We build filming drones to order and sell them through dealers, to pilots who film sport and buildings at close range.
We want a small quadcopter that carries a stripped action camera and is flown through video goggles.

1. Volume is 300 a year. Dealers do the repairs with hand tools.
2. Take-off mass must stay below 250 g with battery and strap, because flying rules tighten there.
3. It flies on the pilots' own battery: four cells, 14.8 V, 750 mAh, 67 g, XT30 plug, 20 mm strap. We need six minutes of filming at a mean 100 W.
4. It takes stock 3.5 x 2.5 inch three-bladed propellers (1.5 mm bore, M2 screws on a 5 mm circle) and turns them at up to 36,000 rpm. Full thrust must be at least six times the take-off weight.
5. With propellers and antennas on and the battery off, it fits a case compartment of 250 x 210 x 75 mm.
6. We supply the action camera as a main board of 30 x 46 mm, a lens unit 19.4 mm square and a 25 mm round filter. The lens tilts by hand from 0 to 30 degrees.
7. The goggles' camera is 20 mm wide with M2 threads in its sides, and tilts by hand from 10 to 30 degrees, independently of the lens. Its transmitter is 30 mm square, with holes on a 25.5 mm square and two antennas.
8. The 12 x 16 mm satellite receiver needs open sky.
9. The battery must stay put at twenty times its weight. Plugging and unplugging takes 30 N. A hand may press on the rear end with 30 N.
10. It flies in dry weather, but is stored in damp air and in parked cars at 70 °C.
11. An ordinary crash should break no more than propellers and the support of one motor. That support must be replaceable without soldering.

The designer's answer:

**Three grams in hand**

The battery takes 67 g of the 250 g, which leaves 183 g. I budget 180 g for the aircraft, so mass decides most of what follows. The 36 socket cap screws hold about 1,800 mm³ of metal. Titanium saves about 6 g on them against steel, twice my margin, so they are titanium.

At 250 g the weight is 2.45 N, or 0.61 N a rotor in hover. I expect 4.8 N from each propeller at 36,000 rpm. That thrust is the load case for the arms. The others are 13 N from the battery (0.067 kg x 9.81 x 20), 30 N on the plug either way, and 30 N on the tail.

**Where the propellers leave room**

A square layout with a 162 mm diagonal puts the motors 115 mm apart and leaves 26 mm between the left and right discs. The nose needs more: two camera side walls round a 20 mm camera come to 31.2 mm. I therefore set the motors 133 mm apart across and 93 mm fore and aft. The discs then leave 44 mm for the body, and the tips on each side pass at 4.1 mm. The rear standoffs also clear the tips by 4 mm.

One central stack of boards would be short. But the flight board's nuts end 18.7 mm above the floor, and a transmitter standing on them reaches 25.1 mm. The socket under the camera board is at 25 mm, and the wires need room too. The roof and battery would have to rise, with two hot boards on top of each other. I put the flight board in a front bay and the transmitter in a rear bay, both open at the sides to the propellers' wash. The camera board hangs under the roof.

**A frame that gives up one arm**

A one-piece frame has fewer joints, but one broken arm means stripping every board. I use four separate arms, 4 mm thick, between a 1.5 mm bottom plate and a 2 mm middle plate. A small spine with two heads hooks the arm roots together, so the screws don't carry the pull alone. The arm is bevelled on both faces and serves at any corner.

At the plates' edge the arm is about 8 x 4 mm. Thrust gives 4.8 N x 53 mm / 20 mm³, about 13 MPa.

Carbon-fibre sheet is the obvious material, and it is much stiffer and tougher. At these sections it would also add about 4 g, more than I have. I drew the frame in phenolic laminate, which doesn't conduct under the soldered boards either. It bears the steady thrust, since it breaks at about 100 MPa in bending, but I pay for it in vibration and crashes, too dearly to keep it, as the check says. Routing suits 300 sets: all the plates, arms and spines are flat outlines with holes.

Six turned aluminium standoffs carry the roof, helped in front by the nose's side walls. A 3.3 mm neck on each passes through the 3 mm board carrier, so the roof screws clamp on metal and not on nylon.

**Motors**

Each motor is built round a bought 1404 stator of 3,800 rpm/V, which gives 60 / (2π x 3,800) = 2.5 mN m an ampere. The propeller needs about 32 mN m at full thrust, or 13 A; the motor gives 38 mN m at 15 A for short spells and 15 mN m at a lasting 6 A. Hover takes about 4 mN m. At 36,000 rpm the back-EMF is 9.5 V of the 14.8 V, so the propeller needs no gearing.

Two 2 x 5 x 2.5 mm ball bearings sit 5.2 mm apart between centres, in one aluminium tube whose seats are turned in one chucking. An O-ring under the shaft's collar takes up their play. Thrust goes from the clip under the lower bearing into a shoulder in the tube. The steel ring round the magnets has a 0.8 mm wall to carry their flux, and the air gap is 0.2 mm. Base and bell are 7075, turned and then milled.

**Two cameras in one nose**

Both cameras turn between two side walls 3 mm thick, with 5 mm ribs where they meet the plates. The walls are PETG, printed on their outer faces so that knocks run along the layers. The lens turns on its front screws. A second screw on each side, 7.2 mm behind, runs in an arc slot whose ends stop the tilt, and clamps it. The goggles' camera has a lug in a similar slot. It has no filter: one would weigh 2 g and, with this camera steeper than 20 degrees, stop the lens from coming right down.

**Seats for bought parts**

Moulds make no sense for a dozen small plastic pieces at this volume. TPU would stretch over a post and grip by itself. I use sintered PA12 near the warm camera board and where a hand may push, because it is stiffer. The price is reaming: sleeves of 3.96 mm on 4 mm standoffs, with a short land at each end. Elastic glue holds the antennas, receivers and capacitor.

The satellite receiver lies on a tongue behind the frame, under open sky. The 30 N there bends the tongue most where the two receivers' pockets meet: 30 N x 17 mm / 27 mm³ = 19 MPa.

**Current and wires**

The XT30 stands upright in the roof's hatch, clamped by its waist, so the battery's leads stay above the blades. It is sold as a 30 A plug, against a mean of 7 A (100 W / 14.8 V); full throttle draws up to 54 A and is for about a second, and how warm the plug gets then is to be tested, and the flight board's current limit set to suit before release. The leads are 18 AWG, and a 470 µF capacitor lies across them. Three 26 AWG wires run along each arm under a cable tie. A 5 V, 3 A converter feeds the camera (1.4 A) and both receivers. The camera's lead has a loop and a latched plug, so the deck can be lifted.

**Building and opening it**

Nuts go into the middle plate first, then spine, arms, bottom plate and standoffs. The motors follow, then the boards and their soldering, then the capacitor, microphone and tail mounts from above. The nose goes on as a unit. The camera deck comes down round the battery plug, which is then clamped from the open left side. The roof closes it, and the propellers go on last.

To change an arm, the dealer cuts its cable tie, undoes three motor screws and the ten screws under the bottom plate, and drops the arm out. Four of the ten also carry the boards, so their nuts have to be held. The motor stays on its wires.

**Check**

- Mass: missed with the 750 mAh battery. The budget gives 247 g without a strap, and my sum of the pieces is about 1 g higher, so a strap takes it past 250 g. With one, the aircraft needs a 530 mAh battery. To carry the larger one, the plates, arms and spine must be cut from thinner carbon sheet: at three quarters of the thickness they weigh about 28 g, against 33 g in laminate. How thin each may be, the screws to suit and, since carbon conducts, the insulation under boards and wires have to be worked out. Each one is weighed.
- Six minutes: missed within the mass limit. The 530 mAh battery holds 7.8 Wh, which is 4.7 minutes at 100 W. The 11.1 Wh of the larger one is 6.7 minutes to an empty battery, and 5.3 with a fifth left. Six minutes take 10 Wh and leave a tenth: is that enough for your pilots to land on?
- Thrust: 4 x 4.8 N is 7.8 times the weight, by calculation; to be tested, with the speed.
- Propellers, plug, strap, transmitter and the supplied camera parts: met, with 1.5 mm pins and M2 threads on a 5 mm circle, an XT30, 21 mm slots for the 20 mm strap, studs on a 25.5 mm square, two antenna sockets, room for the 30 x 46 mm board, a 19.8 mm seat for the 19.4 mm lens unit and a push-on mount for the filter.
- Case: met, at 222 x 182 x 64 mm in 250 x 210 x 75 mm, at any tilt and rotor position.
- Lens tilt: the range is met, 0 to 30 degrees, once its side screws are slackened with a 1.3 mm key. Does that count as by hand for both cameras, or must they have thumb screws?
- Goggles' camera: the range is met, 10 to 30 degrees at any lens tilt, also with its side screws slackened. With the lens level, this camera's upper edge rises to 23.8 + √(10² + 3²) = 34.2 mm, under the lens base at 35.2 mm. With the lens at 30 degrees and this camera at 10, about 1 mm is left.
- Satellite receiver: met; nothing lies above it.
- Battery at 13 N: to be tested, since strap slots interrupt the roof between its standoffs. So is the strap's hold against sliding; a grip pad isn't in the model yet.
- Plug at 30 N: to be tested. The ribs in its waist bear 6.5 MPa on an upward pull.
- Tail at 30 N: the tongue's 19 MPa compares with about 45 MPa for sintered PA12 at room temperature. Its sharp pocket corners, also when hot, the standoffs' feet and the plates are to be worked out and tested.
- 70 °C and damp: the sleeves' grip is to be tested, and so are the nose walls under their screws, since PETG softens near 80 °C; if they creep, they must change to PA12. The steel rings round the magnets, the press nuts, the clamp washers and the goggles' camera's screws are only blackened and need plating against rust.
- Crash: missed in part. Laminate arms won't survive knocks that carbon would, and I can't promise that only one breaks. I also expect them to ring near hover speed, about 13,000 rpm, which may show in the picture. The carbon frame is needed for this too and fits the same outlines; knocks and ringing are to be tested on it.
- Motor support replaced without soldering: no joint has to be unsoldered, but reaching the boards' inner nuts with hand tools is to be tested.

One more weak spot: in still air the flight board and transmitter overheat, so work on the bench needs a fan. The wait before take-off stays open: the transmitter must be held at low power until then, and the safe time worked out.

The model below still has the laminate frame. Please don't release it for sale before the carbon frame is drawn, weighed with its strap and crashed on trial.

design.py (build123d, millimetres) builds the pieces and their assembly, and ends with product, the parts list, where each made piece names the folder of its shop programs. Its other words: bodies: what moves as one, the first standing still; joins: how the copies of a body hold; joints: a tree, each at 0 in the pose drawn; holds_by: the pair that keeps a setting, or hand, or load; stops: copies that meet at the end of a range; cables: drawn only; order: each copy with the way it comes from, and how far; show: about six seconds of the product at work; in_place: wound, tied or threaded where it sits; yearly: how many are made in a year; spec: the ratings, loads, sizes and flows of such a product; drives: what moves each axis; tools: tool points with their payload; balances: it walks, flies, swims or balances; tolerances: datums, sizes and fits that matter, by piece. Part 1 of 2:

FILE: design.py
"""A 3.5-inch filming quadcopter under 250 g, without its battery. The nose points to -y, the aircraft's left is +x."""
from functools import cache
from math import acos, cos, radians, sin, tan

from build123d import *


# ---- Layers of the frame, from the floor up
HEAD_H = 2
BOTTOM_T, ARM_T, MIDDLE_T, STANDOFF_L, CARRIER_T, TOP_T = 1.5, 4, 2, 20, 3, 1.5
BOTTOM_Z = HEAD_H
ARM_Z = BOTTOM_Z + BOTTOM_T
MIDDLE_Z = ARM_Z + ARM_T
DECK_Z = MIDDLE_Z + MIDDLE_T
CARRIER_Z = DECK_Z + STANDOFF_L
TOP_Z = CARRIER_Z + CARRIER_T
ROOF_Z = TOP_Z + TOP_T

# ---- Screws: M2 throughout, M1.4 in the camera kit
M2, M2_PITCH, M2_CLEAR, M2_CORE, M2_PILOT = 2, 0.4, 2.2, 1.6, 1.7
M14, M14_PITCH, M14_CLEAR, M14_PILOT, M14_L = 1.4, 0.3, 1.6, 1.15, 5
SINK_D, SUNK_L = 4, 6
BUTTON_D, BUTTON_H = 3.6, 1.3
NUT_D, NUT_H, NUT_SHANK_D, NUT_SHANK_L, NUT_KNURL = 4.8, 1.2, 3.2, 1.8, 0.04
NYLON_NUT_H = 1.6

# ---- Printed seats. Nylon and PETG can't stretch as TPU does, so sleeves are reamed and the other seats have play, with rubber or elastic glue in it
PLAY, GLUE_LINE, SQUEEZE = 0.2, 0.15, 0.2
SLEEVE_BORE, SLEEVE_RELIEF, SLEEVE_LAND, SLEEVE_LEAD = 3.96, 4.3, 1.8, 0.4
BRACKET_BORE = 3.98  # the sleeve in PETG, which grows less and bears less

# ---- Hole patterns
MOTOR_X, MOTOR_Y = 66.5, 46.5
STACK, SMALL_STACK, STACK_Y = 25.5, 20, 25.4  # the 25.5 and 20 mm board standards
POST_X, POST_Y = 21.2, STACK_Y - STACK / 2
TAIL_X, TAIL_Y = 16, 46.3
NOSE_X, NOSE_Y, SPARE_Y = 13.6, -40, -22
SEAM_X = 17.8
FOOT_X, FOOT_YS = 13.1, (-50, -57.5)
SIDES = (1, -1)
MID_POSTS = [(s * POST_X, e * POST_Y) for s in SIDES for e in SIDES]
TAIL_POSTS = [(s * TAIL_X, TAIL_Y) for s in SIDES]
INNER_STUDS = [(s * STACK / 2, e * POST_Y) for s in SIDES for e in SIDES]
OUTER_STUDS = [(s * STACK / 2, e * (STACK_Y + STACK / 2)) for s in SIDES for e in SIDES]
SEAM_SCREWS = [(s * SEAM_X, 0) for s in SIDES]
FOOT_SCREWS = [(s * FOOT_X, y) for s in SIDES for y in FOOT_YS]
STANDOFF_D, STANDOFF_THREAD, STANDOFF_EDGE = 4, 6.5, 0.2
NECK_D, NECK_HOLE = 3.3, 3.4  # a standoff's neck passes through the carrier, so that the top screws clamp no plastic

# ---- Plate outlines: the left half, from tail to nose, as (x, y, corner radius)
TAIL_EDGE = [(0, 46.2, 50), (19.9, 50.7, 3.4), (17.7, 33, 50)]
WAIST = [(25.2, POST_Y, 4), (19.4, 0, 20), (25.2, -POST_Y, 4)]
TOP_EDGE = [*TAIL_EDGE, *WAIST, (18.5, -26, 35), (17.8, -43.9, 2), (0, -41.4, 60)]
PRONG_Y = -61.5
MIDDLE_EDGE = [*TAIL_EDGE, *WAIST, (18.6, -28, 45), (16.9, PRONG_Y, 2), (10.4, PRONG_Y, 1.5), (10.2, -43.5, 4)]
BOTTOM_EDGE = [(0, 14, 30), (23, 17.4, 3), *WAIST, (23, -17.4, 3), (0, -14, 30)]
STRAP_L, STRAP_W, STRAP_X, STRAP_Y = 21, 3.2, 13.8, 16.8
TRIANGLE = [(15.2, 22.4, 0.7), (13.2, 37.2, 0.7), (5.8, 27.7, 0.7)]
CHEVRON_TIP_Y, CHEVRON_END, CHEVRON_W, DOT_Y, DOT_D = 32, (5.4, 38.4), 1.5, 37.4, 1.6
HATCH = [(8.5, -24.5, 0.8), (8.5, -36.6, 0.8), (0, -35.4, 25)]
KEYHOLE_X, KEYHOLE_Y, KEYHOLE_D, KEYHOLE_NECK = 10.5, -29.3, 2.5, 1.4
BAY_WINDOW, BAY_WINDOW_R = (15, 26), 3  # a cross between the stack's holes
WAIST_WINDOW, SPINE_HOLE_D, SPINE_HOLE_Y = (8, 13), 4.5, 3.6  # through both plates and the spine's bar, to save weight
TOP_BEVEL, ARM_BEVEL = 0.3, 0.5

# ---- Arms and spine
ARM_ANGLE, FORK_ANGLE = 36, 45
PRONG_L, PRONG_HALF, PRONG_ROOT = 14.2, 2.6, 3.7
ARM_ROOT = [(24, 20.4, 8), (19.5, 16.4, 6), (10.4, 15.6, 2)]
KEY_NECK, KEY_X, KEY_HALF, KEY_END, BAR_X, BAR_Y, KEY_R = 2, 8.5, 4.4, 13.5, 5, 7, 1.1
KEY_PLAY = 0.1
MOTOR_PCD, MOTOR_PCD_LARGE, CLIP_ROOM_D = 9, 12, 5  # the 9 and 12 mm motor standards
MOTOR_HOLE_ANGLES = (0, 90, 180)
TIE_AT, TIE_W, TIE_T, TIE_HALF, TIE_HEAD = 47, 1.8, 0.7, 3.75, 3.2
PHASE_D, BATTERY_WIRE_D = 1.4, 2.3  # silicone wire, 26 and 18 AWG

# ---- Motor, size 1404; heights above the arm
BASE_T, BASE_LOBE_R, BASE_HUB_D, TUBE_D, TUBE_H = 2, 1.9, 6.8, 6.2, 7.7
BEARING_D, BEARING_W, BEARING_STEP_D, BALL_D, BALLS = 5, 2.5, 4.2, 0.8, 7  # MR52ZZ
BEARING_SEAT, SEAT_LEAD = BEARING_D - 0.01, (0.1, 0.3)  # N7; its lead-in, across and along
STATOR_D, STATOR_H, STATOR_Z, STATOR_TEETH = 14, 4, 3.7, 9
YOKE_D, TOOTH_W, SHOE_T, SLOT_OPENING = 7.8, 1.3, 0.6, 1
COIL_R, COIL_T, COIL_END = (4.1, 6.2), 0.7, 0.7
RING_D, RING_Z, RING_H = 18, 2.9, 5.6
RING_BORE = 16.4  # the wall carries the magnets' flux below the steel's knee
MAGNETS, MAGNET_BORE, MAGNET_H, MAGNET_W = 12, 14.4, 4.5, 3
COMB_H, COMB_SLOT, SPIGOT_PLAY = 0.8, MAGNET_W + 0.05, 0.02  # teeth under the bell's spigot space the magnets
SPIGOT_H, RIM_H, RIM_BORE, SEAT_Z, SEAT_D, HUB_T = 0.6, 0.6, 15, 11.4, 8, 2.5
HUB_Z = SEAT_Z - HUB_T
COLLAR_D, CUSHION = 3.2, 0.8  # the shaft is pressed in up to its collar, and the O-ring under that preloads the bearings
COLLAR_Z = TUBE_H + CUSHION * (1 - SQUEEZE)
SHOULDER_D, COLLAR_RIM = 2.8, 0.15  # above its rim the collar is turned back at 45 degrees, clear of the propeller screws' tips
SHOULDER_Z = COLLAR_Z + COLLAR_RIM + (COLLAR_D - SHOULDER_D) / 2
SPOKES, SPOKE_W, WINDOW_R, WINDOW_CORNER = 6, 1, (4.2, 7.7), 0.65
SHAFT_D, SHAFT_PRESS, SHAFT_SLIP, PIN_D, PIN_L, SHAFT_TAIL, SHAFT_LEAD = 2, 0.02, 0.01, 1.5, 4, 1.5, 0.2
SHIM_D, SHIM_T, CLIP_D, CLIP_T, CLIP_GROOVE, CLIP_GROOVE_W = 3.2, 0.2, 4, 0.4, 1.5, 0.5
CLIP_Z = -SHIM_T - CLIP_T  # the groove's lower flank, which takes thrust and the cushion's preload
GLUE_GAP = 0.04
PROP_PCD = 5  # the T-mount standard: 1.5 mm shaft, M2 on a 5 mm circle

# ---- Propeller, 3.5 x 2.5 inches: a stock T-mount part, replaced as it breaks
PROP_D, PROP_HUB_D, PROP_HUB_H, BLADES, BLADE_ANGLE, BLADE_LAND = 88.9, 9.6, 5.5, 3, 30, 0.2
PROP_BORE = PIN_D - 0.01  # a push fit, which centres it
CAMBER = 0.04
# The aerofoil's control points from the leading edge back: share of the chord, of the thickness and of the camber
AEROFOIL = [(0, 0, 0), (0.05, 1.35, 0.2), (0.3, 1.35, 1.45), (0.68, 0.6, 1.55), (1, 0, 0)]
# radius, chord, pitch angle, thickness, height of the chord's middle, its lead
BLADE = [(3.6, 5.6, 35, 1.6, 2.5, 0.1), (7, 7.6, 31, 1.3, 2.45, 0.5), (11, 9.4, 26, 1.1, 2.55, 0.9), (16, 10.2, 24.5, 1, 2.6, 1.2), (22, 9.7, 24, 0.9, 2.55, 1.2),
         (29, 8.3, 19, 0.75, 2.7, 1), (36, 6.6, 15.5, 0.62, 2.9, 0.6), (42, 5, 13.5, 0.5, 3, 0.1), (PROP_D / 2 - 0.1, 3.2, 13, 0.42, 2.9, -0.6)]
# name, side, end, sense seen from above (1: anticlockwise), direction of the first blade
ROTORS = [("front left", 1, -1, 1, 4), ("front right", -1, -1, -1, -61), ("rear right", -1, 1, 1, 59), ("rear left", 1, 1, -1, -3)]

# ---- Nose cage, as (y, z, corner radius)
CAGE_X, CAGE_T, CAGE_RIB = 15.6, 3, 5
LUG_Y, STEP_Y = -37.4, -33.8  # the lug under the top plate ends in a step, on which the carrier's nose rests
CAGE_BACK = [(-46.4, DECK_Z, 0), (-45.2, 27, 1.5), (STEP_Y, 27.7, 0.8), (STEP_Y, CARRIER_Z, 0), (LUG_Y, CARRIER_Z, 0), (LUG_Y, TOP_Z, 0)]
CAGE_EDGE = [(-44, 42.4, 2.5), (-57, 41.6, 28), (-72.2, 34, 14), (-72.2, 15.5, 17), (-64, 8, 4), (PRONG_Y - 0.2, 8, 0.3), (PRONG_Y - 0.2, DECK_Z, 0), *CAGE_BACK, (-44, TOP_Z, 0)]
CAGE_WINDOW = [(-53, 29.9, 0.6), (-58.8, 23.5, 14), (-59, 14, 0.6), (-47.9, 14, 0.6), (-47, 26.3, 0.6)]
CAGE_RIB_EDGE = [(PRONG_Y + 1, DECK_Z, 0), *CAGE_BACK, (-43.2, TOP_Z, 0), (-47, 27, 0), (-47.9, 14, 0.6), (PRONG_Y + 1, 14, 1)]
TILT, TILT_RANGE, TILT_Y, TILT_Z, CLAMP_R = 15, (0, 30), -54.5, 37.7, 7.2
FPV_TILT, FPV_RANGE, FPV_Y, FPV_Z = 15, (10, 30), -62, 23.8
FPV_SINK_D, FPV_SINK, LUG_R, LUG_D, LUG_H = 4.2, 1.8, 6, 2.4, 1
WASHER_D, WASHER_T = 5.2, 0.8

# ---- Recording camera; z runs forward from the face of the filter, y up from the optical axis
PIVOT_BELOW, PIVOT_BEHIND = 11.7, 10.2
FILTER_D, FILTER_H, FILTER_BORE, FILTER_GLASS_D, FILTER_KNURLS = 25.4, 3.6, 23.6, 23, 90
LINER_T, LINER_SQUEEZE, SPIGOT_LEAD = 0.9, 0.1, 0.6  # the filter comes off with about 25 N
LENS_PAD, PAD_SQUEEZE = (7, 1.5, 5.5), 0.5
HOLDER_FRONT, HOLDER_BACK, HOLDER_HALF = 7.1, 18, 11.5
LENS_HALF, LENS_FLAT, BARREL_D, BARREL_FRONT = 9.7, 4.5, 16, 3.2
SENSOR_Z, SENSOR_HALF, SENSOR_T, SHIELD_T = 19.2, 10.9, 0.6, 1.5
HOLDER_EDGE = [(0, 12.2, 3), (6.5, 11.5, 1), (HOLDER_HALF, 7.3, 1), (HOLDER_HALF, -4.3, 0.5), (4.3, -HOLDER_HALF, 0.5)]
NOTCH_W, NOTCH_L = 10.6, 4
KEEL_W, KEEL_H, KEEL_L = 5, 1.3, 5  # keys the holder to the base
HOOK_W, HOOK_T, HOOK_TOP = 6.4, 1, -8.3  # stops the lens unit behind, where TPU would grip it
SHIELD_NOTCH, SHIELD_NOTCH_PITCH = 1.2, 3.6
CRADLE_HALF, CRADLE_TOP, CRADLE_LOW, CRADLE_BACK = CAGE_X - CAGE_T, -6, -14.2, 19
MOUNT_FRONT, EAR_T, EAR_D = 2, 1.3, 3.8
EARS = [(s * x, y) for s in SIDES for x, y in ((8.2, 8.2), (9.7, -8.4))]

# ---- FPV camera; z runs forward from its pivot
FPV_W, FPV_H, FPV_FRONT, FPV_BACK, FPV_BARREL_D, FPV_NOSE = 20, 20, 3, 11, 14, 7.9
FPV_HOOK = (1.4, 7)  # an adapter's hook over the camera's front

# ---- Boards
BOARD, BOARD_T, BOARD_R, BOARD_HOLE, BOARD_Z = 33, 1.6, 3.75, 3, 14.1
# Solder pads and sockets, from the middle of the flight board; phases in the order of ROTORS
PHASE_PITCH, PAD_EDGE, SIGNAL_PITCH = 2.3, 15, 1.3
PHASE_PADS = [[(PAD_EDGE, -7.4 + k * PHASE_PITCH) for k in range(3)], [(-PAD_EDGE, 1.9 + k * PHASE_PITCH) for k in range(3)],
              [(-9.6 + k * PHASE_PITCH, PAD_EDGE) for k in range(3)], [(9.6 - k * PHASE_PITCH, PAD_EDGE) for k in range(3)]]
BATTERY_PADS, BATTERY_HOLE = [(-1.9, 14.3), (1.9, 14.3)], 2.2  # plus, minus
CAPACITOR_PADS = [(1.5, 9.3), (1.5, 11.4)]  # plus, minus
GPS_PADS = [(-5.3 - k * SIGNAL_PITCH, 12.6) for k in range(4)]
RX_PADS = [(5.3 + k * SIGNAL_PITCH, 12.6) for k in range(4)]
CAMERA_PADS = [(0.3 + k * 1.8, -15.3) for k in range(3)]  # 5 V, ground, shutter
USB_Y, SPARE_SOCKET_Y, VIDEO_SOCKET_Y = 3.6, -4.2, -5
BOOT_BUTTON = (6.3, -8.2)  # under the top plate's hatch
GROMMET_D, GROMMET_TOP = 4.6, 1.4
VTX, VTX_Z, VTX_T, VTX_RISE = 30, 13.2, 0.8, 3.4
MAIN_W, MAIN_L, MAIN_Y, MAIN_T, MAIN_BOSS = 30, 46, 1, 0.8, 1.7
MAIN_Z = CARRIER_Z - MAIN_BOSS - MAIN_T
MAIN_SCREWS = [(s * 13, MAIN_Y + e * 20.5) for s in SIDES for e in SIDES]
CARRIER_NOSE, CARD_DROP = LUG_Y + PLAY, 1.2
CARRIER_BAR, CARRIER_BAR_OUT = 3.4, 0.5  # set outward, clear of the strap slots
SPEAKER_AT, SPEAKER = (10.5, 31.5), (8, 12, 2.4)
CARD_AT, CARD, CARD_SOCKET = (2.3, 41.6), (13.5, 13.5, 0.8), (11.8, 11.5, 1.4)
CAP_D, CAP_L, CAP_AT = 8, 12, (8, 4.2, 16)
# The battery plug stands upright in the top plate's hatch, so that the battery's leads stay over the plate, 10 mm above the blades; its foot is given
XT30, XT30_PITCH, XT30_CUP, XT30_WAIST = (11, 10.2, 5.2), 5, 2.5, (7, 3, 0.4)
XT30_AT = (-5.2, -30.2, ROOF_Z - 0.5 - XT30[0])
PLUG_SEAT_HALF, PLUG_WALL, PLUG_FLOOR, PLUG_CAP, PLUG_GAP, PLUG_SCREW = 8, 1.8, 0.8, (1.5, 5.6), 0.3, (6.65, 3)
BATTERY_Y, BATTERY_KG = 13, 0.067  # strapped on there, the battery centres the mass
RX, RX_Y, RX_SINK, RX_GUARD = (10, 10, 1), 55.6, 1, (1.1, 1.5)  # the control receiver hangs under the tail's tongue, clear of the frame
RX_WIRE_Y = RX_Y - RX[1] / 2 + 1
USB_C, VTX_USB_Y, VTX_USB_Z = (8.94, 3.26, 6.5), STACK_Y, DECK_Z + 3.5  # a plug's body, 12.35 x 6.5, clears the deck
PICO_LOCK, PICO_LOCK_PITCH = (8.25, 6.1, 2), 1.5  # Molex Pico-Lock of three ways, 2 A a contact on 28 AWG
MAIN_SOCKET, FLEX_SOCKET = (7, MAIN_Y - MAIN_L / 2 + PICO_LOCK[1] / 2), (2.4, MAIN_Y - MAIN_L / 2 + 1.2)  # on the camera's board
SLEEVE_D, SLEEVE_H, WEB_H = 6, 5.5, 4.3
MIC_KEY, MIC_KEY_AT = (1, 1.8, 1.4), (18.6, -7.9)  # clocks the microphone's bracket in the capacitor's holder
MIC_X, MIC_Y, MIC_TOP, MIC_FLEX_Y, MIC_FLEX_W = 23, (-9.6, -1), 25.2, -4.2, 4.6

# ---- Tail
TAIL_H, TONGUE_HALF, TONGUE_END, GPS_Z, CHANNEL_Z = 10.7, 7.6, 80, 12, 13.2
TONGUE_Z, TONGUE_H = DECK_Z, 6.3
GPS, GPS_END = (12, 16, 4.5), 76.8
ANTENNA_FOOT, ANTENNA_RISE, ANTENNA_SWEEP = (4.2, 49, 17.1), 37.5, 31.5
STEM_D, STEM_L, ANTENNA_D, ANTENNA_L = 2.8, 29, 13.2, 47.6
SOCKET_D, SOCKET_L, SOCKET_SLIT = 6.4, 7, 1.4  # an antenna's lead is laid in through the slit, so that its plug need not pass

UP = (Align.CENTER, Align.CENTER, Align.MIN)
DOWN = (Align.CENTER, Align.CENTER, Align.MAX)


def outline(corners):
    """A face within (x, y, radius) corners."""
    bends = []
    for before, (x, y, radius), after in zip(corners[-1:] + corners[:-1], corners, corners[1:] + corners[:1]):
        tip = Vector(x, y)
        a, b = (Vector(*before[:2]) - tip).normalized(), (Vector(*after[:2]) - tip).normalized()
        half = acos(max(-1, a.dot(b))) / 2
        run = radius / tan(half)
        bends.append((tip + a * run, tip + (a + b).normalized() * (radius / sin(half) - radius), tip + b * run) if radius else (tip, None, tip))
    with BuildSketch() as sketch:
        with BuildLine():
            for (start, middle, end), following in zip(bends, bends[1:] + bends[:1]):
                if middle is not None:
                    ThreePointArc(start, middle, end)
                Line(end, following[0])
        make_face()
    face = sketch.face()
    return face if face.normal_at().Z > 0 else -face


def both_sides(half):
    """The corners of a symmetric outline, from those of its +x half."""
    return half + [(-x, y, r) for x, y, r in half[::-1] if x]


def turned(x, y, angle):
    return x * cos(radians(angle)) - y * sin(radians(angle)), x * sin(radians(angle)) + y * cos(radians(angle))


def lathe(points):
    """The half section (radius, height) of a round piece."""
    with BuildSketch(Plane.XZ) as sketch:
        Polygon(*points, align=None)
    return sketch.sketch


def sideways(side, x, y, z):
    return Location((side * x, y, z), (0, side * 90, 0))


def sleeve_core(length, bore=SLEEVE_BORE):
    """What a sleeve's bore takes away, from its lower mouth up."""
    land, relief, taper = bore / 2, SLEEVE_RELIEF / 2, 0.3
    with BuildPart() as core:
        revolve(lathe([(0, 0), (land + SLEEVE_LEAD, 0), (land, SLEEVE_LEAD), (land, SLEEVE_LAND), (relief, SLEEVE_LAND + taper), (relief, length - SLEEVE_LAND - taper),
                       (land, length - SLEEVE_LAND), (land, length), (0, length)]))
    return core.part


# ======== Frame
def make_top_plate():
    with BuildPart() as plate:
        with BuildSketch():
            add(outline(both_sides(TOP_EDGE)))
            with Locations((0, STRAP_Y), (0, -STRAP_Y)):
                SlotOverall(STRAP_L, STRAP_W, mode=Mode.SUBTRACT)
            with Locations((STRAP_X, 0), (-STRAP_X, 0)):
                SlotOverall(STRAP_L, STRAP_W, rotation=90, mode=Mode.SUBTRACT)
            add(outline(both_sides(HATCH)), mode=Mode.SUBTRACT)
            for s in SIDES:
                add(outline([(s * x, y, r) for x, y, r in TRIANGLE]), mode=Mode.SUBTRACT)
                tip = (s * CHEVRON_END[0], CHEVRON_END[1])
                SlotCenterPoint((tip[0] / 2, (tip[1] + CHEVRON_TIP_Y) / 2), tip, CHEVRON_W, mode=Mode.SUBTRACT)
                with Locations((s * KEYHOLE_X, KEYHOLE_Y)):
                    Circle(KEYHOLE_D / 2, mode=Mode.SUBTRACT)
            with Locations((0, KEYHOLE_Y)):
                Rectangle(2 * KEYHOLE_X, KEYHOLE_NECK, mode=Mode.SUBTRACT)
        extrude(amount=TOP_T)
        chamfer(plate.faces().sort_by(Axis.Z)[-1].outer_wire().edges(), TOP_BEVEL)
        with Locations([(x, y, TOP_T) for x, y in MID_POSTS + TAIL_POSTS + [(s * NOSE_X, SPARE_Y) for s in SIDES]]):
            CounterSinkHole(M2_CLEAR / 2, SINK_D / 2, counter_sink_angle=90)
        with Locations([(s * NOSE_X, NOSE_Y) for s in SIDES]):
            Hole(M2_CLEAR / 2)
        with Locations((0, DOT_Y)):
            Hole(DOT_D / 2)
    return plate.part


def make_middle_plate():
    with BuildPart() as plate:
        with BuildSketch():
            add(outline(both_sides(MIDDLE_EDGE)))
            with Locations((0, STACK_Y), (0, -STACK_Y)):
                for angle in (0, 90):
                    RectangleRounded(*BAY_WINDOW, BAY_WINDOW_R, rotation=angle, mode=Mode.SUBTRACT)
            RectangleRounded(*WAIST_WINDOW, BAY_WINDOW_R, mode=Mode.SUBTRACT)
        extrude(amount=MIDDLE_T)
        with Locations(INNER_STUDS + OUTER_STUDS + SEAM_SCREWS):
            Hole(NUT_SHANK_D / 2)
        with Locations(MID_POSTS + TAIL_POSTS + FOOT_SCREWS):
            Hole(M2_CLEAR / 2)
        with Locations((0, STACK_Y), (0, -STACK_Y)), GridLocations(SMALL_STACK, SMALL_STACK, 2, 2):
            Hole(M2 / 2)
    return plate.part


def make_bottom_plate():
    with BuildPart() as plate:
        with BuildSketch():
            add(outline(both_sides(BOTTOM_EDGE)))
            RectangleRounded(*WAIST_WINDOW, BAY_WINDOW_R, mode=Mode.SUBTRACT)
        extrude(amount=BOTTOM_T)
        with Locations(MID_POSTS + INNER_STUDS + SEAM_SCREWS):
            Hole(M2_CLEAR / 2)
    return plate.part


def on_fork(along, across, radius=0):
    """A corner of the rear left arm, measured from the motor along its two prongs."""
    x, y = turned(along, across, ARM_ANGLE - FORK_ANGLE)
    return MOTOR_X + x, MOTOR_Y + y, radius


def make_arm():
    """The rear left arm; turned over or about, it serves at all four corners."""
    p = KEY_PLAY
    fork = [on_fork(0.4, -3.8, 16), on_fork(PRONG_L, -PRONG_HALF, 2.5), on_fork(PRONG_L, PRONG_HALF, 2.5), on_fork(PRONG_ROOT - 0.3, PRONG_ROOT - 0.3, 2),
            on_fork(PRONG_HALF, PRONG_L, 2.5), on_fork(-PRONG_HALF, PRONG_L, 2.5), on_fork(-4.2, 3, 1.5), on_fork(-8.6, 2.6, 2.5), on_fork(-8.6, -4.6, 5)]
    key = [(BAR_X + p, BAR_Y + 1, 3), (BAR_X + p, KEY_NECK + p, KEY_R), (KEY_X - p, KEY_NECK + p, KEY_R), (KEY_X - p, KEY_HALF + p, KEY_R),
           (KEY_END + p, KEY_HALF + p, KEY_R), (KEY_END + p, p, 0)]
    with BuildPart() as arm:
        with BuildSketch():
            add(outline([(WAIST[1][0] + 2.2, p, 0), (21.7, 5, 14), (25, 11.4, 9), *fork, *ARM_ROOT, *key]))
            for angle in MOTOR_HOLE_ANGLES:
                near, far = (Vector(on_fork(*turned(d / 2, 0, angle))[:2]) for d in (MOTOR_PCD, MOTOR_PCD_LARGE))
                SlotCenterPoint((near + far) / 2, far, M2_CLEAR, mode=Mode.SUBTRACT)
        extrude(amount=ARM_T / 2, both=True)
        chamfer([edge for face in arm.faces().filter_by(Axis.Z) for edge in face.outer_wire().edges()], ARM_BEVEL)
        with Locations(MID_POSTS[0], INNER_STUDS[0], SEAM_SCREWS[0]):
            Hole(M2_CLEAR / 2)
        with Locations((MOTOR_X, MOTOR_Y)):
            Hole(CLIP_ROOM_D / 2)
    return arm.part


def make_spine():
    """Its two heads lock the four arm roots together"""
    quarter = [(BAR_X, BAR_Y, KEY_R), (BAR_X, KEY_NECK, KEY_R), (KEY_X, KEY_NECK, KEY_R), (KEY_X, KEY_HALF, KEY_R), (KEY_END, KEY_HALF, KEY_R)]
    with BuildPart() as spine:
        extrude(outline(both_sides(quarter + [(x, -y, r) for x, y, r in quarter[::-1]])), ARM_T)
        with Locations((0, SPINE_HOLE_Y), (0, -SPINE_HOLE_Y)):
            Hole(SPINE_HOLE_D / 2)
    return spine.part


def make_standoff():
    """Tapped M2 at both ends. It is knurled over its length and then sized; the knurl is drawn smooth"""
    r, neck, edge, top = STANDOFF_D / 2, NECK_D / 2, STANDOFF_EDGE, STANDOFF_L + CARRIER_T
    with BuildPart() as standoff:
        revolve(lathe([(0, 0), (r - edge, 0), (r, edge), (r, STANDOFF_L), (neck, STANDOFF_L), (neck, top - 2 * edge), (neck - edge / 2, top), (0, top)]))
        Hole(M2_CORE / 2)
        with Locations((0, 0, top), Location((0, 0, 0), (180, 0, 0))):
            Cylinder(M2 / 2, STANDOFF_THREAD, align=DOWN, mode=Mode.SUBTRACT)
    return standoff.part


# ======== Motor and propeller
def make_motor_base():
    with BuildPart() as base:
        with BuildSketch() as star:
            for angle in (0, 90):
                SlotCenterToCenter(MOTOR_PCD, 2 * BASE_LOBE_R, rotation=angle)
            fillet(star.vertices().sort_by_distance((0, 0, 0))[:4], 2.5)
        extrude(amount=BASE_T)
        Cylinder(BASE_HUB_D / 2, STATOR_Z, align=UP)
        Cylinder(TUBE_D / 2, TUBE_H, align=UP)
        chamfer(base.edges().sort_by(Axis.Z)[-1], 0.15)
        Hole(BEARING_STEP_D / 2)
        with Locations((0, 0, 0), Location((0, 0, TUBE_H), (180, 0, 0))):
            Cylinder(BEARING_SEAT / 2, BEARING_W, align=UP, mode=Mode.SUBTRACT)
            Cone(BEARING_SEAT / 2 + SEAT_LEAD[0], BEARING_SEAT / 2, SEAT_LEAD[1], align=UP, mode=Mode.SUBTRACT)
        with PolarLocations(MOTOR_PCD / 2, 4):
            Hole(M2 / 2)
    return base.part


def make_stator_core():
    with BuildPart() as core:
        with BuildSketch():
            Circle(STATOR_D / 2)
            Circle(STATOR_D / 2 - SHOE_T, mode=Mode.SUBTRACT)
            with PolarLocations(STATOR_D / 2, STATOR_TEETH, 180 / STATOR_TEETH):
                Rectangle(3 * SHOE_T, SLOT_OPENING, mode=Mode.SUBTRACT)
            with PolarLocations((STATOR_D - SHOE_T) / 4, STATOR_TEETH):
                Rectangle((STATOR_D - SHOE_T) / 2, TOOTH_W)
            Circle(YOKE_D / 2)
            Circle((TUBE_D + GLUE_GAP) / 2, mode=Mode.SUBTRACT)
        extrude(amount=STATOR_H)
    return core.part


def make_winding():
    """Nine coils, and the ring of wire that links them under the yoke."""
    inner, outer = COIL_R
    with BuildPart() as winding:
        for k in range(STATOR_TEETH):
            along = Vector(turned(1, 0, 360 * k / STATOR_TEETH))
            with BuildSketch(Plane(along * inner + (0, 0, STATOR_H / 2), Vector(0, 0, 1).cross(along), along)):
                RectangleRounded(TOOTH_W + 2 * COIL_T, STATOR_H + 2 * COIL_END, 1.1)
                Rectangle(TOOTH_W, STATOR_H, mode=Mode.SUBTRACT)
            extrude(amount=outer - inner)
        with BuildSketch(Plane.XY.offset(-0.6)):
            Circle(inner + 0.5)
            Circle(YOKE_D / 2, mode=Mode.SUBTRACT)
        extrude(amount=0.5)
    return winding.part


def make_flux_ring():
    with BuildPart() as ring:
        Cylinder(RING_D / 2, RING_H, align=UP)
        chamfer(ring.edges().sort_by(Axis.Z)[0], 0.2)
        Hole(RING_BORE / 2)
    return ring.part


def make_magnet():
    with BuildPart() as magnet:
        with BuildSketch():
            Circle((RING_BORE - GLUE_GAP) / 2)
            Circle(MAGNET_BORE / 2, mode=Mode.SUBTRACT)
            Rectangle(RING_D, MAGNET_W, align=(Align.MIN, Align.CENTER), mode=Mode.INTERSECT)
        extrude(amount=MAGNET_H)
    return magnet.part


RIM_Z = RING_Z + RING_H
BELL_TOP = [(SEAT_D / 2, SEAT_Z), (RING_D / 2 - 0.5, RIM_Z + RIM_H + 0.3), (RING_D / 2, RIM_Z + RIM_H - 0.2), (RING_D / 2, RIM_Z)]
MAGNET_TOP = RIM_Z - SPIGOT_H
COMB_Z = MAGNET_TOP - COMB_H


def bell_windows():
    with BuildSketch() as windows:
        Circle(WINDOW_R[1])
        Circle(WINDOW_R[0], mode=Mode.SUBTRACT)
        with PolarLocations(RING_D / 4, SPOKES):
            Rectangle(RING_D / 2, SPOKE_W, mode=Mode.SUBTRACT)
        fillet(windows.vertices(), WINDOW_CORNER)
    return windows.sketch


def make_bell():
    bore, spigot, lead = SHAFT_D / 2, (RING_BORE - SPIGOT_PLAY) / 2, SHAFT_LEAD
    with BuildPart() as bell:
        revolve(lathe([(bore, SEAT_Z), *BELL_TOP, (spigot, RIM_Z), (spigot, COMB_Z + 0.3), (spigot - 0.1, COMB_Z), (RIM_BORE / 2, COMB_Z), (RIM_BORE / 2, HUB_Z),
                       (bore + lead, HUB_Z), (bore, HUB_Z + lead)]))
        extrude(bell_windows(), SEAT_Z, mode=Mode.SUBTRACT)
        with Locations((0, 0, MAGNET_TOP)), PolarLocations(RING_BORE / 2, MAGNETS):
            Box(3, COMB_SLOT, COMB_H, align=DOWN, mode=Mode.SUBTRACT)
        with PolarLocations(PROP_PCD / 2, 4):
            Hole(M2 / 2)
    return bell.part


def make_shaft():
    groove = (CLIP_Z, CLIP_Z + CLIP_GROOVE_W)
    r, seat, pin, top, lead = (SHAFT_D - SHAFT_SLIP) / 2, (SHAFT_D + SHAFT_PRESS) / 2, PIN_D / 2, SEAT_Z + PIN_L, SHAFT_LEAD
    with BuildPart() as shaft:
        revolve(lathe([(0, -SHAFT_TAIL), (r - lead, -SHAFT_TAIL), (r, lead - SHAFT_TAIL), (r, groove[0]), (CLIP_GROOVE / 2, groove[0]), (CLIP_GROOVE / 2, groove[1]), (r, groove[1]),
                       (r, COLLAR_Z), (COLLAR_D / 2, COLLAR_Z), (COLLAR_D / 2, COLLAR_Z + COLLAR_RIM), (SHOULDER_D / 2, SHOULDER_Z), (SHOULDER_D / 2, HUB_Z), (seat, HUB_Z),
                       (seat, SEAT_Z - lead), (pin, SEAT_Z), (pin, top - lead), (pin - lead, top), (0, top)]))
    return shaft.part


def blade_section(radius, chord, angle, thickness, height, lead):
    """A cambered aerofoil across the blade, with a narrow land at each edge."""
    c, s = cos(radians(angle)), sin(radians(angle))
    upper, lower = ([(radius, lead + (0.5 - t) * chord * c, height + (0.5 - t) * chord * s + (bow * CAMBER * chord + side * swell * (thickness - BLADE_LAND) / 2) / c + side * BLADE_LAND / 2)
                     for t, swell, bow in AEROFOIL] for side in SIDES)
    with BuildLine() as section:
        Bezier(*upper)
        Line(upper[-1], lower[-1])
        Bezier(*lower[::-1])
        Line(lower[0], upper[0])
    return Face(section.wire())


@cache
def make_propeller_ccw():
    with BuildPart() as blade:
        loft([blade_section(*row) for row in BLADE])
    with BuildPart() as propeller:
        Cylinder(PROP_HUB_D / 2, PROP_HUB_H, align=UP)
        fillet(propeller.edges().sort_by(Axis.Z)[-1], 0.3)
        with PolarLocations(0, BLADES):
            add(blade.part)
        Hole(PROP_BORE / 2)
        Cone(PROP_BORE / 2 + 0.3, PROP_BORE / 2, 0.3, align=UP, mode=Mode.SUBTRACT)
        with PolarLocations(PROP_PCD / 2, 2, BLADE_ANGLE):
            Hole(M2_CLEAR / 2)
    return propeller.part


def make_propeller_cw():
    return mirror(make_propeller_ccw(), Plane.XZ)


# ======== Nose
def on_arc(y, z, radius, angle):
    """A point of the cage's side, behind (y, z) and swung down by a tilt of that angle."""
    return y + radius * cos(radians(angle)), z - radius * sin(radians(angle))


def stop_slot(y, z, radius, first, last, pin, play=0.2):
    """An arc slot whose ends stop a pin at those two angles."""
    short = play / 2 / radians(radius)
    with BuildSketch() as slot:
        SlotArc(Edge.make_three_point_arc(*(on_arc(y, z, radius, a) for a in (first + short, (first + last) / 2, last - short))), pin + play)
    return slot.sketch


@cache
def make_cage_left():
    """Its outer face lies at x = 0."""
    with BuildPart() as cage:
        with BuildSketch(Plane.YZ):
            add(outline(CAGE_EDGE))
        extrude(amount=-CAGE_T)
        with BuildSketch(Plane.YZ):
            add(outline(CAGE_RIB_EDGE))
        extrude(amount=-CAGE_RIB)
        with BuildSketch(Plane.YZ):
            add(outline(CAGE_WINDOW))
            add(stop_slot(TILT_Y, TILT_Z, CLAMP_R, TILT_RANGE[0] - TILT, TILT_RANGE[1] - TILT, M2))
        extrude(amount=-CAGE_RIB, mode=Mode.SUBTRACT)
        with BuildSketch(Plane.YZ.offset(-CAGE_T)):
            add(stop_slot(FPV_Y, FPV_Z, LUG_R, FPV_RANGE[0] + 180, FPV_RANGE[1] + 180, LUG_D, 0.4))
        extrude(amount=LUG_H + 0.3, mode=Mode.SUBTRACT)
        with Locations(Plane.YZ):
            with Locations((TILT_Y, TILT_Z)):
                Hole(M2_CLEAR / 2)
            with Locations((FPV_Y, FPV_Z)):
                CounterBoreHole(M2_CLEAR / 2, FPV_SINK_D / 2, FPV_SINK)
        with Locations([(FOOT_X - CAGE_X, y, DECK_Z) for y in FOOT_YS]):
            Cylinder(M2_PILOT / 2, 5, align=UP, mode=Mode.SUBTRACT)
        with Locations((NOSE_X - CAGE_X, NOSE_Y, TOP_Z)):
            Cylinder(M2_PILOT / 2, 6, align=DOWN, mode=Mode.SUBTRACT)
    return cage.part


def make_cage_right():
    return mirror(make_cage_left(), Plane.YZ)


def lens_section(play=0):
    """Play is added all round, except on the two lower slopes that seat the lens."""
    half = LENS_HALF + play
    upper, lower = LENS_FLAT + play / 2, LENS_FLAT - play
    return outline(both_sides([(upper, half, 0.5), (half, upper, 0.5), (half, -lower, 0.5), (lower, -half, 0.5)]))


PAD_TOP = LENS_HALF + LENS_PAD[1] - PAD_SQUEEZE


def make_lens_holder():
    with BuildPart() as holder:
        with BuildSketch(Plane.XY.offset(-HOLDER_FRONT)):
            add(outline(both_sides(HOLDER_EDGE)))
            add(lens_section(PLAY), mode=Mode.SUBTRACT)
        extrude(amount=HOLDER_FRONT - HOLDER_BACK)
        with Locations((0, -HOLDER_HALF, -HOLDER_FRONT)):
            Box(KEEL_W, KEEL_H, KEEL_L, align=(Align.CENTER, Align.MAX, Align.MAX))
        with Locations((0, PAD_TOP, -HOLDER_FRONT)):
            Box(LENS_PAD[0] + 2 * PLAY, LENS_PAD[1], LENS_PAD[2] + 2 * PLAY, align=(Align.CENTER, Align.MAX, Align.MAX), mode=Mode.SUBTRACT)
        with Locations((0, HOLDER_HALF, -HOLDER_BACK)):
            Box(NOTCH_W, 5, NOTCH_L, align=UP, mode=Mode.SUBTRACT)
        with Locations([(x, y, -HOLDER_FRONT) for x, y in EARS if y > 0]):
            Cylinder(M14_PILOT / 2, M14_L, align=DOWN, mode=Mode.SUBTRACT)
    return holder.part


def make_lens_pad():
    """Presses the lens unit into its seat with about 6 N; drawn at its free thickness."""
    with BuildPart() as pad:
        Box(*LENS_PAD, align=(Align.CENTER, Align.MAX, Align.MAX))
    return pad.part


CLAMP_AT = (CLAMP_R * sin(radians(TILT)) - PIVOT_BELOW, -CLAMP_R * cos(radians(TILT)) - PIVOT_BEHIND)


def make_lens_base():
    side = [(CRADLE_TOP, -HOLDER_FRONT, 0), (CRADLE_LOW, -HOLDER_FRONT, 1), (CRADLE_LOW, -12.6, 3), (-12.6, -CRADLE_BACK, 1.5), (CRADLE_TOP - 1, -CRADLE_BACK, 1.5), (CRADLE_TOP, -14, 3)]
    stop, under = -SENSOR_Z - SENSOR_T - SHIELD_T - PLAY / 2, -LENS_HALF - PLAY
    hook = [(CRADLE_LOW + 0.2, -13, 0), (-HOLDER_HALF - PLAY, -13, 0), (-HOLDER_HALF - PLAY, -HOLDER_BACK - PLAY, 0), (under, -CRADLE_BACK, 0), (under, stop, 0), (HOOK_TOP, stop, 0),
            (HOOK_TOP, stop - HOOK_T, 0.4), (under - 1.4, stop - HOOK_T, 1), (-13.6, -CRADLE_BACK, 3)]
    with BuildPart() as base:
        with BuildSketch(Plane.YZ):
            add(outline(side))
        extrude(amount=CRADLE_HALF, both=True)
        with BuildSketch(Plane.XY.offset(-HOLDER_FRONT)):
            add(outline(both_sides(HOLDER_EDGE)))
        extrude(amount=-CRADLE_BACK, mode=Mode.SUBTRACT)
        with Locations((0, -HOLDER_HALF, -HOLDER_FRONT)):
            Box(KEEL_W + 2 * PLAY, KEEL_H + PLAY, KEEL_L, align=(Align.CENTER, Align.MAX, Align.MAX), mode=Mode.SUBTRACT)
        with BuildSketch(Plane.YZ):
            add(outline(hook))
        extrude(amount=HOOK_W / 2, both=True)
        with Locations([(x, y, -HOLDER_FRONT) for x, y in EARS if y < 0]):
            Cylinder(M14_PILOT / 2, M14_L, align=DOWN, mode=Mode.SUBTRACT)
        for s in SIDES:
            with BuildSketch(Plane.YZ.offset(s * CRADLE_HALF)):
                with Locations((-PIVOT_BELOW, -PIVOT_BEHIND), CLAMP_AT):
                    Circle(M2_PILOT / 2)
            extrude(amount=-s * 4.8, mode=Mode.SUBTRACT)
            with BuildSketch(Plane.YZ.offset(s * CRADLE_HALF)):
                with Locations((-PIVOT_BELOW, -PIVOT_BEHIND)):
                    Circle(M2_PILOT / 2)
            extrude(amount=-s * 5.6, mode=Mode.SUBTRACT)
    return base.part


def make_filter_mount():
    body, spigot = FILTER_BORE / 2 + PLAY, FILTER_BORE / 2 - LINER_T + LINER_SQUEEZE
    with BuildPart() as mount:
        revolve(lathe([(0, -HOLDER_FRONT), (body, -HOLDER_FRONT), (body, -FILTER_H), (spigot, -FILTER_H), (spigot, -MOUNT_FRONT - SPIGOT_LEAD), (spigot - SPIGOT_LEAD, -MOUNT_FRONT), (0, -MOUNT_FRONT)]))
        with BuildSketch(Plane.XY.offset(-HOLDER_FRONT)):
            for ear in EARS:
                SlotCenterPoint(Vector(ear) * 0.8, ear, EAR_D)
        extrude(amount=EAR_T)
        with Locations([(x, y, EAR_T - HOLDER_FRONT) for x, y in EARS]):
            Cylinder(1.6, HOLDER_FRONT, align=UP, mode=Mode.SUBTRACT)
            Hole(M14_CLEAR / 2)
        Hole(BARREL_D / 2 + 0.3)
    return mount.part


def make_lens_unit():
    with BuildPart() as unit:
        with BuildSketch(Plane.XY.offset(-HOLDER_FRONT)):
            add(lens_section())
        extrude(amount=HOLDER_FRONT - SENSOR_Z)
        chamfer(unit.edges().group_by(Axis.Z)[-1], 0.4)
        r = BARREL_D / 2
        revolve(lathe([(0, -HOLDER_FRONT), (r, -HOLDER_FRONT), (r, -BARREL_FRONT - 0.5), (r - 0.5, -BARREL_FRONT), (6.4, -BARREL_FRONT), (6, -BARREL_FRONT - 0.5), (3.4, -BARREL_FRONT - 0.5),
                       (3, 0.2 - BARREL_FRONT), (0, 0.6 - BARREL_FRONT)]))
    return unit.part


def sensor_section(less=0):
    half, top = SENSOR_HALF - less, LENS_HALF + 0.6 - less
    return outline(both_sides([(half - 4.4, top, 0.8), (half - 3.6, top - 2, 1), (half, top - 2.8, 0.8), (half, 0.2 + less - LENS_HALF, 0.8)]))


def make_sensor_board():
    with BuildPart() as board:
        extrude(sensor_section(), -SENSOR_T)
    return board.part


def make_sensor_shield():
    with BuildPart() as shield:
        extrude(sensor_section(0.3), -SHIELD_T)
        chamfer(shield.edges().group_by(Axis.Z)[0], 0.3)
        with Locations((0, -1.5)), GridLocations(2 * SENSOR_HALF - 0.6, SHIELD_NOTCH_PITCH, 2, 4):
            Box(0.8, SHIELD_NOTCH, 0.6, align=DOWN, mode=Mode.SUBTRACT)
    return shield.part


def make_filter_ring():
    r = FILTER_D / 2
    with BuildPart() as ring:
        revolve(lathe([(FILTER_GLASS_D / 2 + 0.4, 0), (r, 0), (r, -FILTER_H), (FILTER_BORE / 2, -FILTER_H), (FILTER_BORE / 2, -MOUNT_FRONT), (FILTER_GLASS_D / 2, -MOUNT_FRONT), (FILTER_GLASS_D / 2, -0.4)]))
        with BuildSketch():
            with PolarLocations(r, FILTER_KNURLS):
                Rectangle(0.4, 0.4, rotation=45)
        extrude(amount=-0.9, mode=Mode.SUBTRACT)
    return ring.part


def make_filter_glass():
    with BuildPart() as glass:
        with Locations((0, 0, -0.6)):
            Cylinder(FILTER_GLASS_D / 2, 1, align=DOWN)
    return glass.part


def make_fpv_camera():
    with BuildPart() as camera:
        with BuildSketch(Plane.XY.offset(-FPV_BACK)):
            RectangleRounded(FPV_W, FPV_H, 3)
        extrude(amount=FPV_BACK + FPV_FRONT)
        chamfer(camera.edges().group_by(Axis.Z)[0], 1.5)
        r = FPV_BARREL_D / 2
        revolve(lathe([(0, 0), (r, 0), (r, FPV_NOSE - 1), (r - 0.5, FPV_NOSE - 0.5), (4, FPV_NOSE - 0.5), (0, FPV_NOSE)]))
        with Locations([Location((s * FPV_W / 2, 0, 0), (0, s * 90, 0)) for s in SIDES]):
            Cylinder(M2 / 2, 3.2, align=DOWN, mode=Mode.SUBTRACT)
    return camera.part


def make_fpv_adapter():
    """Lies on the camera's side (z = 0; x is forward), hooks over its front, and carries the stop lug"""
    thickness = CAGE_X - CAGE_T - FPV_W / 2
    with BuildPart() as adapter:
        with BuildSketch():
            with Locations((2, 0)):
                RectangleRounded(11, 9, 2)
        extrude(amount=thickness)
        with Locations((FPV_FRONT, 0, 0)):
            Box(*FPV_HOOK, FPV_HOOK[0], align=(Align.MIN, Align.CENTER, Align.MAX))
        with Locations((LUG_R, 0, thickness)):
            Cylinder(LUG_D / 2, LUG_H, align=UP)
        Hole(M2_CLEAR / 2)
    return adapter.part


# ======== Bays
def xt30_section(less=0):
    """Seen along the plug: the square end (plus) lies at +y, the rounded end (minus) at -y."""
    w, h = XT30[1] / 2 - less, XT30[2] / 2 - less
    return outline([(h, w, 0.3), (-h, w, 0.3), (-h, -w, 1.8), (h, -w, 1.8)])


PLUG_SCREWS = [(XT30_AT[1] + e * PLUG_SCREW[0], XT30_AT[2] + PLUG_SCREW[1]) for e in SIDES]
PLUG_FACE = XT30_AT[0] + XT30[2] / 2


def plug_grip(side):
    """The ledge under one flat face of the battery plug, and the rib that lies in its waist."""
    with BuildPart() as grip:
        with Locations(Location(XT30_AT) * Location((side * XT30[2] / 2, 0, 0), 90 + 90 * side)):
            Box(1, XT30_WAIST[0], PLUG_FLOOR, align=(Align.MIN, Align.CENTER, Align.MAX))
            with Locations((0, 0, PLUG_SCREW[1])):
                Box(XT30_WAIST[2] - 0.05, XT30_WAIST[0] - 2 * PLAY, XT30_WAIST[1] - PLAY, align=(Align.MIN, Align.CENTER, Align.CENTER))
    return grip.part

def make_carrier():
    """The rim follows the top plate; bars carry the action camera's board, speaker and card socket, and the seat of the battery plug."""
    edge = outline(both_sides(TOP_EDGE))
    x, y, foot = XT30_AT
    back, low, between = x - XT30[2] / 2, foot - PLUG_FLOOR - CARRIER_Z, 2 * (CAGE_X - CAGE_RIB - PLAY)
    with BuildPart() as carrier:
        with BuildSketch():
            add(edge)
            add(outline(both_sides([(15.4, 45, 1), (16.4, 32, 40), (20.6, 16.5, 1), (18.2, POST_Y, 3), (19.6, 8, 3), (19, 0, 20), (19.6, -8, 3), (18.2, -POST_Y, 3), (19.8, -17, 1), (16.6, -27, 25), (16.1, -50, 0)])), mode=Mode.SUBTRACT)
            with Locations(MID_POSTS + TAIL_POSTS):
                Circle(3.1)
            with Locations((0, CARRIER_NOSE)):
                Rectangle(60, 20, align=(Align.CENTER, Align.MAX), mode=Mode.SUBTRACT)
            with Locations([(s * 13.3, CARRIER_NOSE) for s in SIDES]):  # pads on the cage's steps
                Rectangle(9.4, STEP_Y - CARRIER_NOSE, align=(Align.CENTER, Align.MIN))
            with Locations([(0, y + (CARRIER_BAR_OUT if y > 0 else -CARRIER_BAR_OUT)) for x, y in MAIN_SCREWS if x > 0]):  # the board's bars
                Rectangle(50, CARRIER_BAR)
            add(outline([(-20, HATCH[0][1], 0), (PLUG_FACE, HATCH[0][1], 0), (9, -21, 0), (-20, -21, 0)]))  # widened at the plug's seat
            add(edge, mode=Mode.INTERSECT)
        extrude(amount=CARRIER_T)
        with Locations((0, y - XT30[1] / 2, CARRIER_T)):  # the bar between the pads
            Box(between, CARRIER_BAR, CARRIER_T + 2, align=(Align.CENTER, Align.MAX, Align.MAX))
        with Locations((back - PLUG_WALL, y, low)):  # the plug's seat, open to the left
            Box(PLUG_WALL + XT30[2] - PLUG_GAP, 2 * PLUG_SEAT_HALF, CARRIER_T - low, align=(Align.MIN, Align.CENTER, Align.MIN))
        with BuildSketch(Plane.XY.offset(low)), Locations((back, y)):
            half = XT30[1] / 2 + GLUE_LINE
            add(outline([(2 * XT30[2], half, 0), (0, half, 0), (0, -half, 1.8), (2 * XT30[2], -half, 0)]))
        extrude(amount=CARRIER_T - low, mode=Mode.SUBTRACT)
        add(Location((0, 0, -CARRIER_Z)) * plug_grip(-1))
        with Locations([sideways(1, PLUG_FACE - PLUG_GAP, y, z - CARRIER_Z) for y, z in PLUG_SCREWS]):
            Cylinder(M14_PILOT / 2, M14_L, align=DOWN, mode=Mode.SUBTRACT)
        with BuildSketch(Plane.XY.offset(CARRIER_T)):
            with Locations(SPEAKER_AT):
                Rectangle(SPEAKER[0] + 5, SPEAKER[1] + 7)
            with Locations((CARD_AT[0], CARD_AT[1] + 1.5)):
                Rectangle(CARD[0] - 2, 6)
            add(edge, mode=Mode.INTERSECT)
        extrude(amount=-1.6)
        with Locations((CARD_AT[0], CARD_AT[1] + 1.5, CARRIER_T)):
            Box(CARD[0] - 2, 6, CARRIER_T + CARD_DROP, align=DOWN)
        with Locations([(x, y, CARRIER_T) for x, y in MAIN_SCREWS]):
            Cylinder(1.8, CARRIER_T + MAIN_BOSS, align=DOWN)
            Hole(M14_PILOT / 2)
        with Locations(MID_POSTS + TAIL_POSTS):
            Hole(NECK_HOLE / 2)
        with Locations((MIC_X - 2, MIC_FLEX_Y, CARRIER_T)):
            Box(8, MIC_FLEX_W + 0.6, 0.6, align=DOWN, mode=Mode.SUBTRACT)
    return carrier.part


def make_plug_cap():
    """Two screws draw it on to the battery plug, across a gap"""
    with BuildPart() as cap:
        with Locations((PLUG_FACE, XT30_AT[1], XT30_AT[2] - PLUG_FLOOR)):
            Box(PLUG_CAP[0], 2 * PLUG_SEAT_HALF, PLUG_CAP[1], align=(Align.MIN, Align.CENTER, Align.MIN))
        fillet(cap.edges().filter_by(Axis.X), 1)
        add(plug_grip(1))
        with Locations([sideways(1, PLUG_FACE, y, z) for y, z in PLUG_SCREWS]):
            Hole(M14_CLEAR / 2)
    return cap.part


def make_camera_board():
    with BuildPart() as board:
        with BuildSketch():
            with Locations((0, MAIN_Y)):
                RectangleRounded(MAIN_W, MAIN_L, 2)
        extrude(amount=MAIN_T)
        with Locations((0, MAIN_Y + 3, MAIN_T)):  # the processor's shield
            Box(21, 26, 1.4, align=UP)
        with Locations((-4, MAIN_Y, 0)):  # the supply's shield
            Box(16, 30, 1, align=DOWN)
        with Locations([(-MAIN_W / 2, y, 0) for y in (-3.5, 3.5)]):  # the two buttons face out of the right side
            Box(2.6, 4.6, 1.8, align=(Align.MIN, Align.CENTER, Align.MAX))
            with Locations((0, 0, -0.9)):
                Box(1, 2.2, 1.2, align=(Align.MAX, Align.CENTER, Align.CENTER))
        with Locations((*MAIN_SOCKET, 0)):  # keyed and latched socket for supply and shutter
            Box(*PICO_LOCK, align=DOWN)
        with Locations((*FLEX_SOCKET, MAIN_T)):  # socket for the lens unit's flex
            Box(8, 2.4, 0.9, align=UP)
        with Locations(MAIN_SCREWS):
            Hole(M14_CLEAR / 2)
    return board.part


def make_speaker():
    with BuildPart() as speaker:
        with BuildSketch():
            RectangleRounded(*SPEAKER[:2], 2)
        extrude(amount=-SPEAKER[2])
    return speaker.part


def make_card_board():
    with BuildPart() as board:
        with BuildSketch():
            RectangleRounded(*CARD[:2], 1)
        extrude(amount=-CARD[2])
    return board.part


def make_card_socket():
    """Its slot takes a microSD card, 11 x 15 x 1."""
    with BuildPart() as socket:
        Box(*CARD_SOCKET, align=UP)
        with Locations((0, 1, CARD_SOCKET[2] / 2)):
            Box(11.1, CARD_SOCKET[1], 1.05, mode=Mode.SUBTRACT)
    return socket.part


def make_flight_board():
    with BuildPart() as board:
        with BuildSketch():
            RectangleRounded(BOARD, BOARD, BOARD_R)
        extrude(amount=BOARD_T)
        with GridLocations(STACK, STACK, 2, 2):
            Hole(BOARD_HOLE / 2)
        with Locations(BATTERY_PADS):
            Hole(BATTERY_HOLE / 2)
    return board.part


GROMMET_LOW = BOARD_Z - DECK_Z - NUT_H


def make_grommet():
    bore, neck, r, top = M2 / 2, BOARD_HOLE / 2, GROMMET_D / 2, BOARD_T + GROMMET_TOP
    with BuildPart() as grommet:
        revolve(lathe([(bore, -GROMMET_LOW), (r, -GROMMET_LOW), (r, 0), (neck, 0), (neck, BOARD_T), (r, BOARD_T), (r, top - 0.4), (r - 0.4, top), (bore, top)]))
    return grommet.part


def make_transmitter():
    """Two boards on four corner posts. The lower one is notched for the service socket."""
    with BuildPart() as transmitter:
        with BuildSketch(Plane.XY, Plane.XY.offset(VTX_RISE)):
            RectangleRounded(VTX, VTX, 2.2)
        extrude(amount=VTX_T)
        with GridLocations(STACK, STACK, 2, 2):
            Cylinder(1.9, VTX_RISE, align=UP)
            Hole(M2_CLEAR / 2)
        Box(24, 19, VTX_RISE, align=UP)
        Box(20, 20, 1.8, align=DOWN)
        with Locations((-12.4, 8, 0)):
            Box(4.6, 3.6, 2.8, align=DOWN)
        with Locations((-VTX / 2, 8, 0.6)):  # the link button
            Box(2.4, 2.2, 1.6, align=(Align.MIN, Align.CENTER, Align.MIN))
        with Locations((0, -5, VTX_RISE + VTX_T)):
            Box(19, 15, 1.6, align=UP)
        with Locations((-12.4, 5.6, VTX_RISE + VTX_T)), GridLocations(1.8, 2.4, 2, 3):  # chip parts along the right edge
            Box(1.1, 1.8, 0.6, align=UP)
        with Locations((-VTX / 2, VTX_USB_Y - STACK_Y, VTX_USB_Z - VTX_Z)):
            Box(USB_C[2], *USB_C[:2], align=(Align.MIN, Align.CENTER, Align.CENTER), mode=Mode.SUBTRACT)
    return transmitter.part


def make_transmitter_shield():
    with BuildPart() as shield:
        with BuildSketch():
            RectangleRounded(19, 9, 1.5)
        extrude(amount=2.2)
        fillet(shield.edges().group_by(Axis.Z)[-1], 0.6)
    return shield.part


def make_transmitter_socket():
    """USB-C, mounted in the plane of its board; the mouth, 8.34 x 2.56, faces -x."""
    width, height, depth = USB_C
    with BuildPart() as socket:
        with BuildSketch(Plane.YZ):
            RectangleRounded(width, height, 1.2)
        extrude(amount=depth)
        with BuildSketch(Plane.YZ):
            SlotOverall(width - 0.6, height - 0.7)
            Rectangle(6.7, 0.7, mode=Mode.SUBTRACT)
        extrude(amount=depth - 0.3, mode=Mode.SUBTRACT)
    return socket.part


def make_capacitor_holder():
    """Slides over both left standoffs, down to the deck, and carries the capacitor."""
    posts, low, wall, inner, outer = MID_POSTS[:2], NUT_H + PLAY, 1, MAIN_W / 2 + 0.5, 20
    cap_y, cap_z, ring = CAP_AT[1], CAP_AT[2] - DECK_Z, CAP_D / 2 + GLUE_LINE + wall
    with BuildPart() as holder:
        with Locations(posts):
            Cylinder(SLEEVE_D / 2, SLEEVE_H, align=UP)
        with BuildSketch(Plane.XY.offset(low)):
            add(outline([(inner, -7, 0), (POST_X - 2, -POST_Y, 0), (POST_X + 1, -POST_Y + 2, 0), (outer + 0.4, -6, 0), (outer, 8, 0), (POST_X + 1, POST_Y - 2, 0), (POST_X - 2, POST_Y + 1, 0), (inner, 9, 0)]))
        extrude(amount=WEB_H - low)
        with BuildSketch(Plane.XY.offset(low)):
            add(outline([(inner, 8, 0), (outer, 8, 0), (POST_X + 1, POST_Y - 2, 0), (POST_X - 1.4, POST_Y + 2, 0), (inner, POST_Y - 1, 0)]))
        extrude(amount=SLEEVE_H - low)
        with BuildSketch(Plane.YZ.offset(inner)):
            with Locations((cap_y, low)):
                Rectangle(2 * ring, cap_z - low, align=(Align.CENTER, Align.MIN))
            with Locations((cap_y, cap_z)):
                Circle(ring)
        extrude(amount=outer - inner)
        with Locations(sideways(1, outer + 1, cap_y, cap_z)):
            Cylinder(CAP_D / 2 + GLUE_LINE, CAP_L, align=DOWN, mode=Mode.SUBTRACT)
        with Locations((*MIC_KEY_AT, WEB_H)):
            Box(MIC_KEY[0] + PLAY, MIC_KEY[1] + 2 * PLAY, MIC_KEY[2] + PLAY, align=DOWN, mode=Mode.SUBTRACT)
        with Locations(posts):
            add(sleeve_core(SLEEVE_H), mode=Mode.SUBTRACT)
    return holder.part


def make_capacitor():
    r = CAP_D / 2
    with BuildPart() as capacitor:
        revolve(lathe([(0, 0), (r - 0.4, 0), (r, 0.4), (r, 1.4), (r - 0.3, 1.9), (r, 2.4), (r, CAP_L - 0.4), (r - 0.4, CAP_L), (0, CAP_L)]))
    return capacitor.part


def make_battery_plug():
    """XT30, male: two 2 mm pins at 5 mm in a shroud, with a waist for the fingers in each flat face."""
    with BuildPart() as plug:
        extrude(xt30_section(), XT30[0])
        with BuildSketch(Plane.XY.offset(XT30[0])):
            add(xt30_section(0.6))
            with GridLocations(0, XT30_PITCH, 1, 2):
                Circle(1, mode=Mode.SUBTRACT)
        extrude(amount=-6, mode=Mode.SUBTRACT)
        with GridLocations(0, XT30_PITCH, 1, 2):
            Cylinder(1.3, XT30_CUP, align=DOWN)
        with Locations([(s * XT30[2] / 2, 0, PLUG_SCREW[1]) for s in SIDES]):
            Box(2 * XT30_WAIST[2], *XT30_WAIST[:2], mode=Mode.SUBTRACT)
    return plug.part
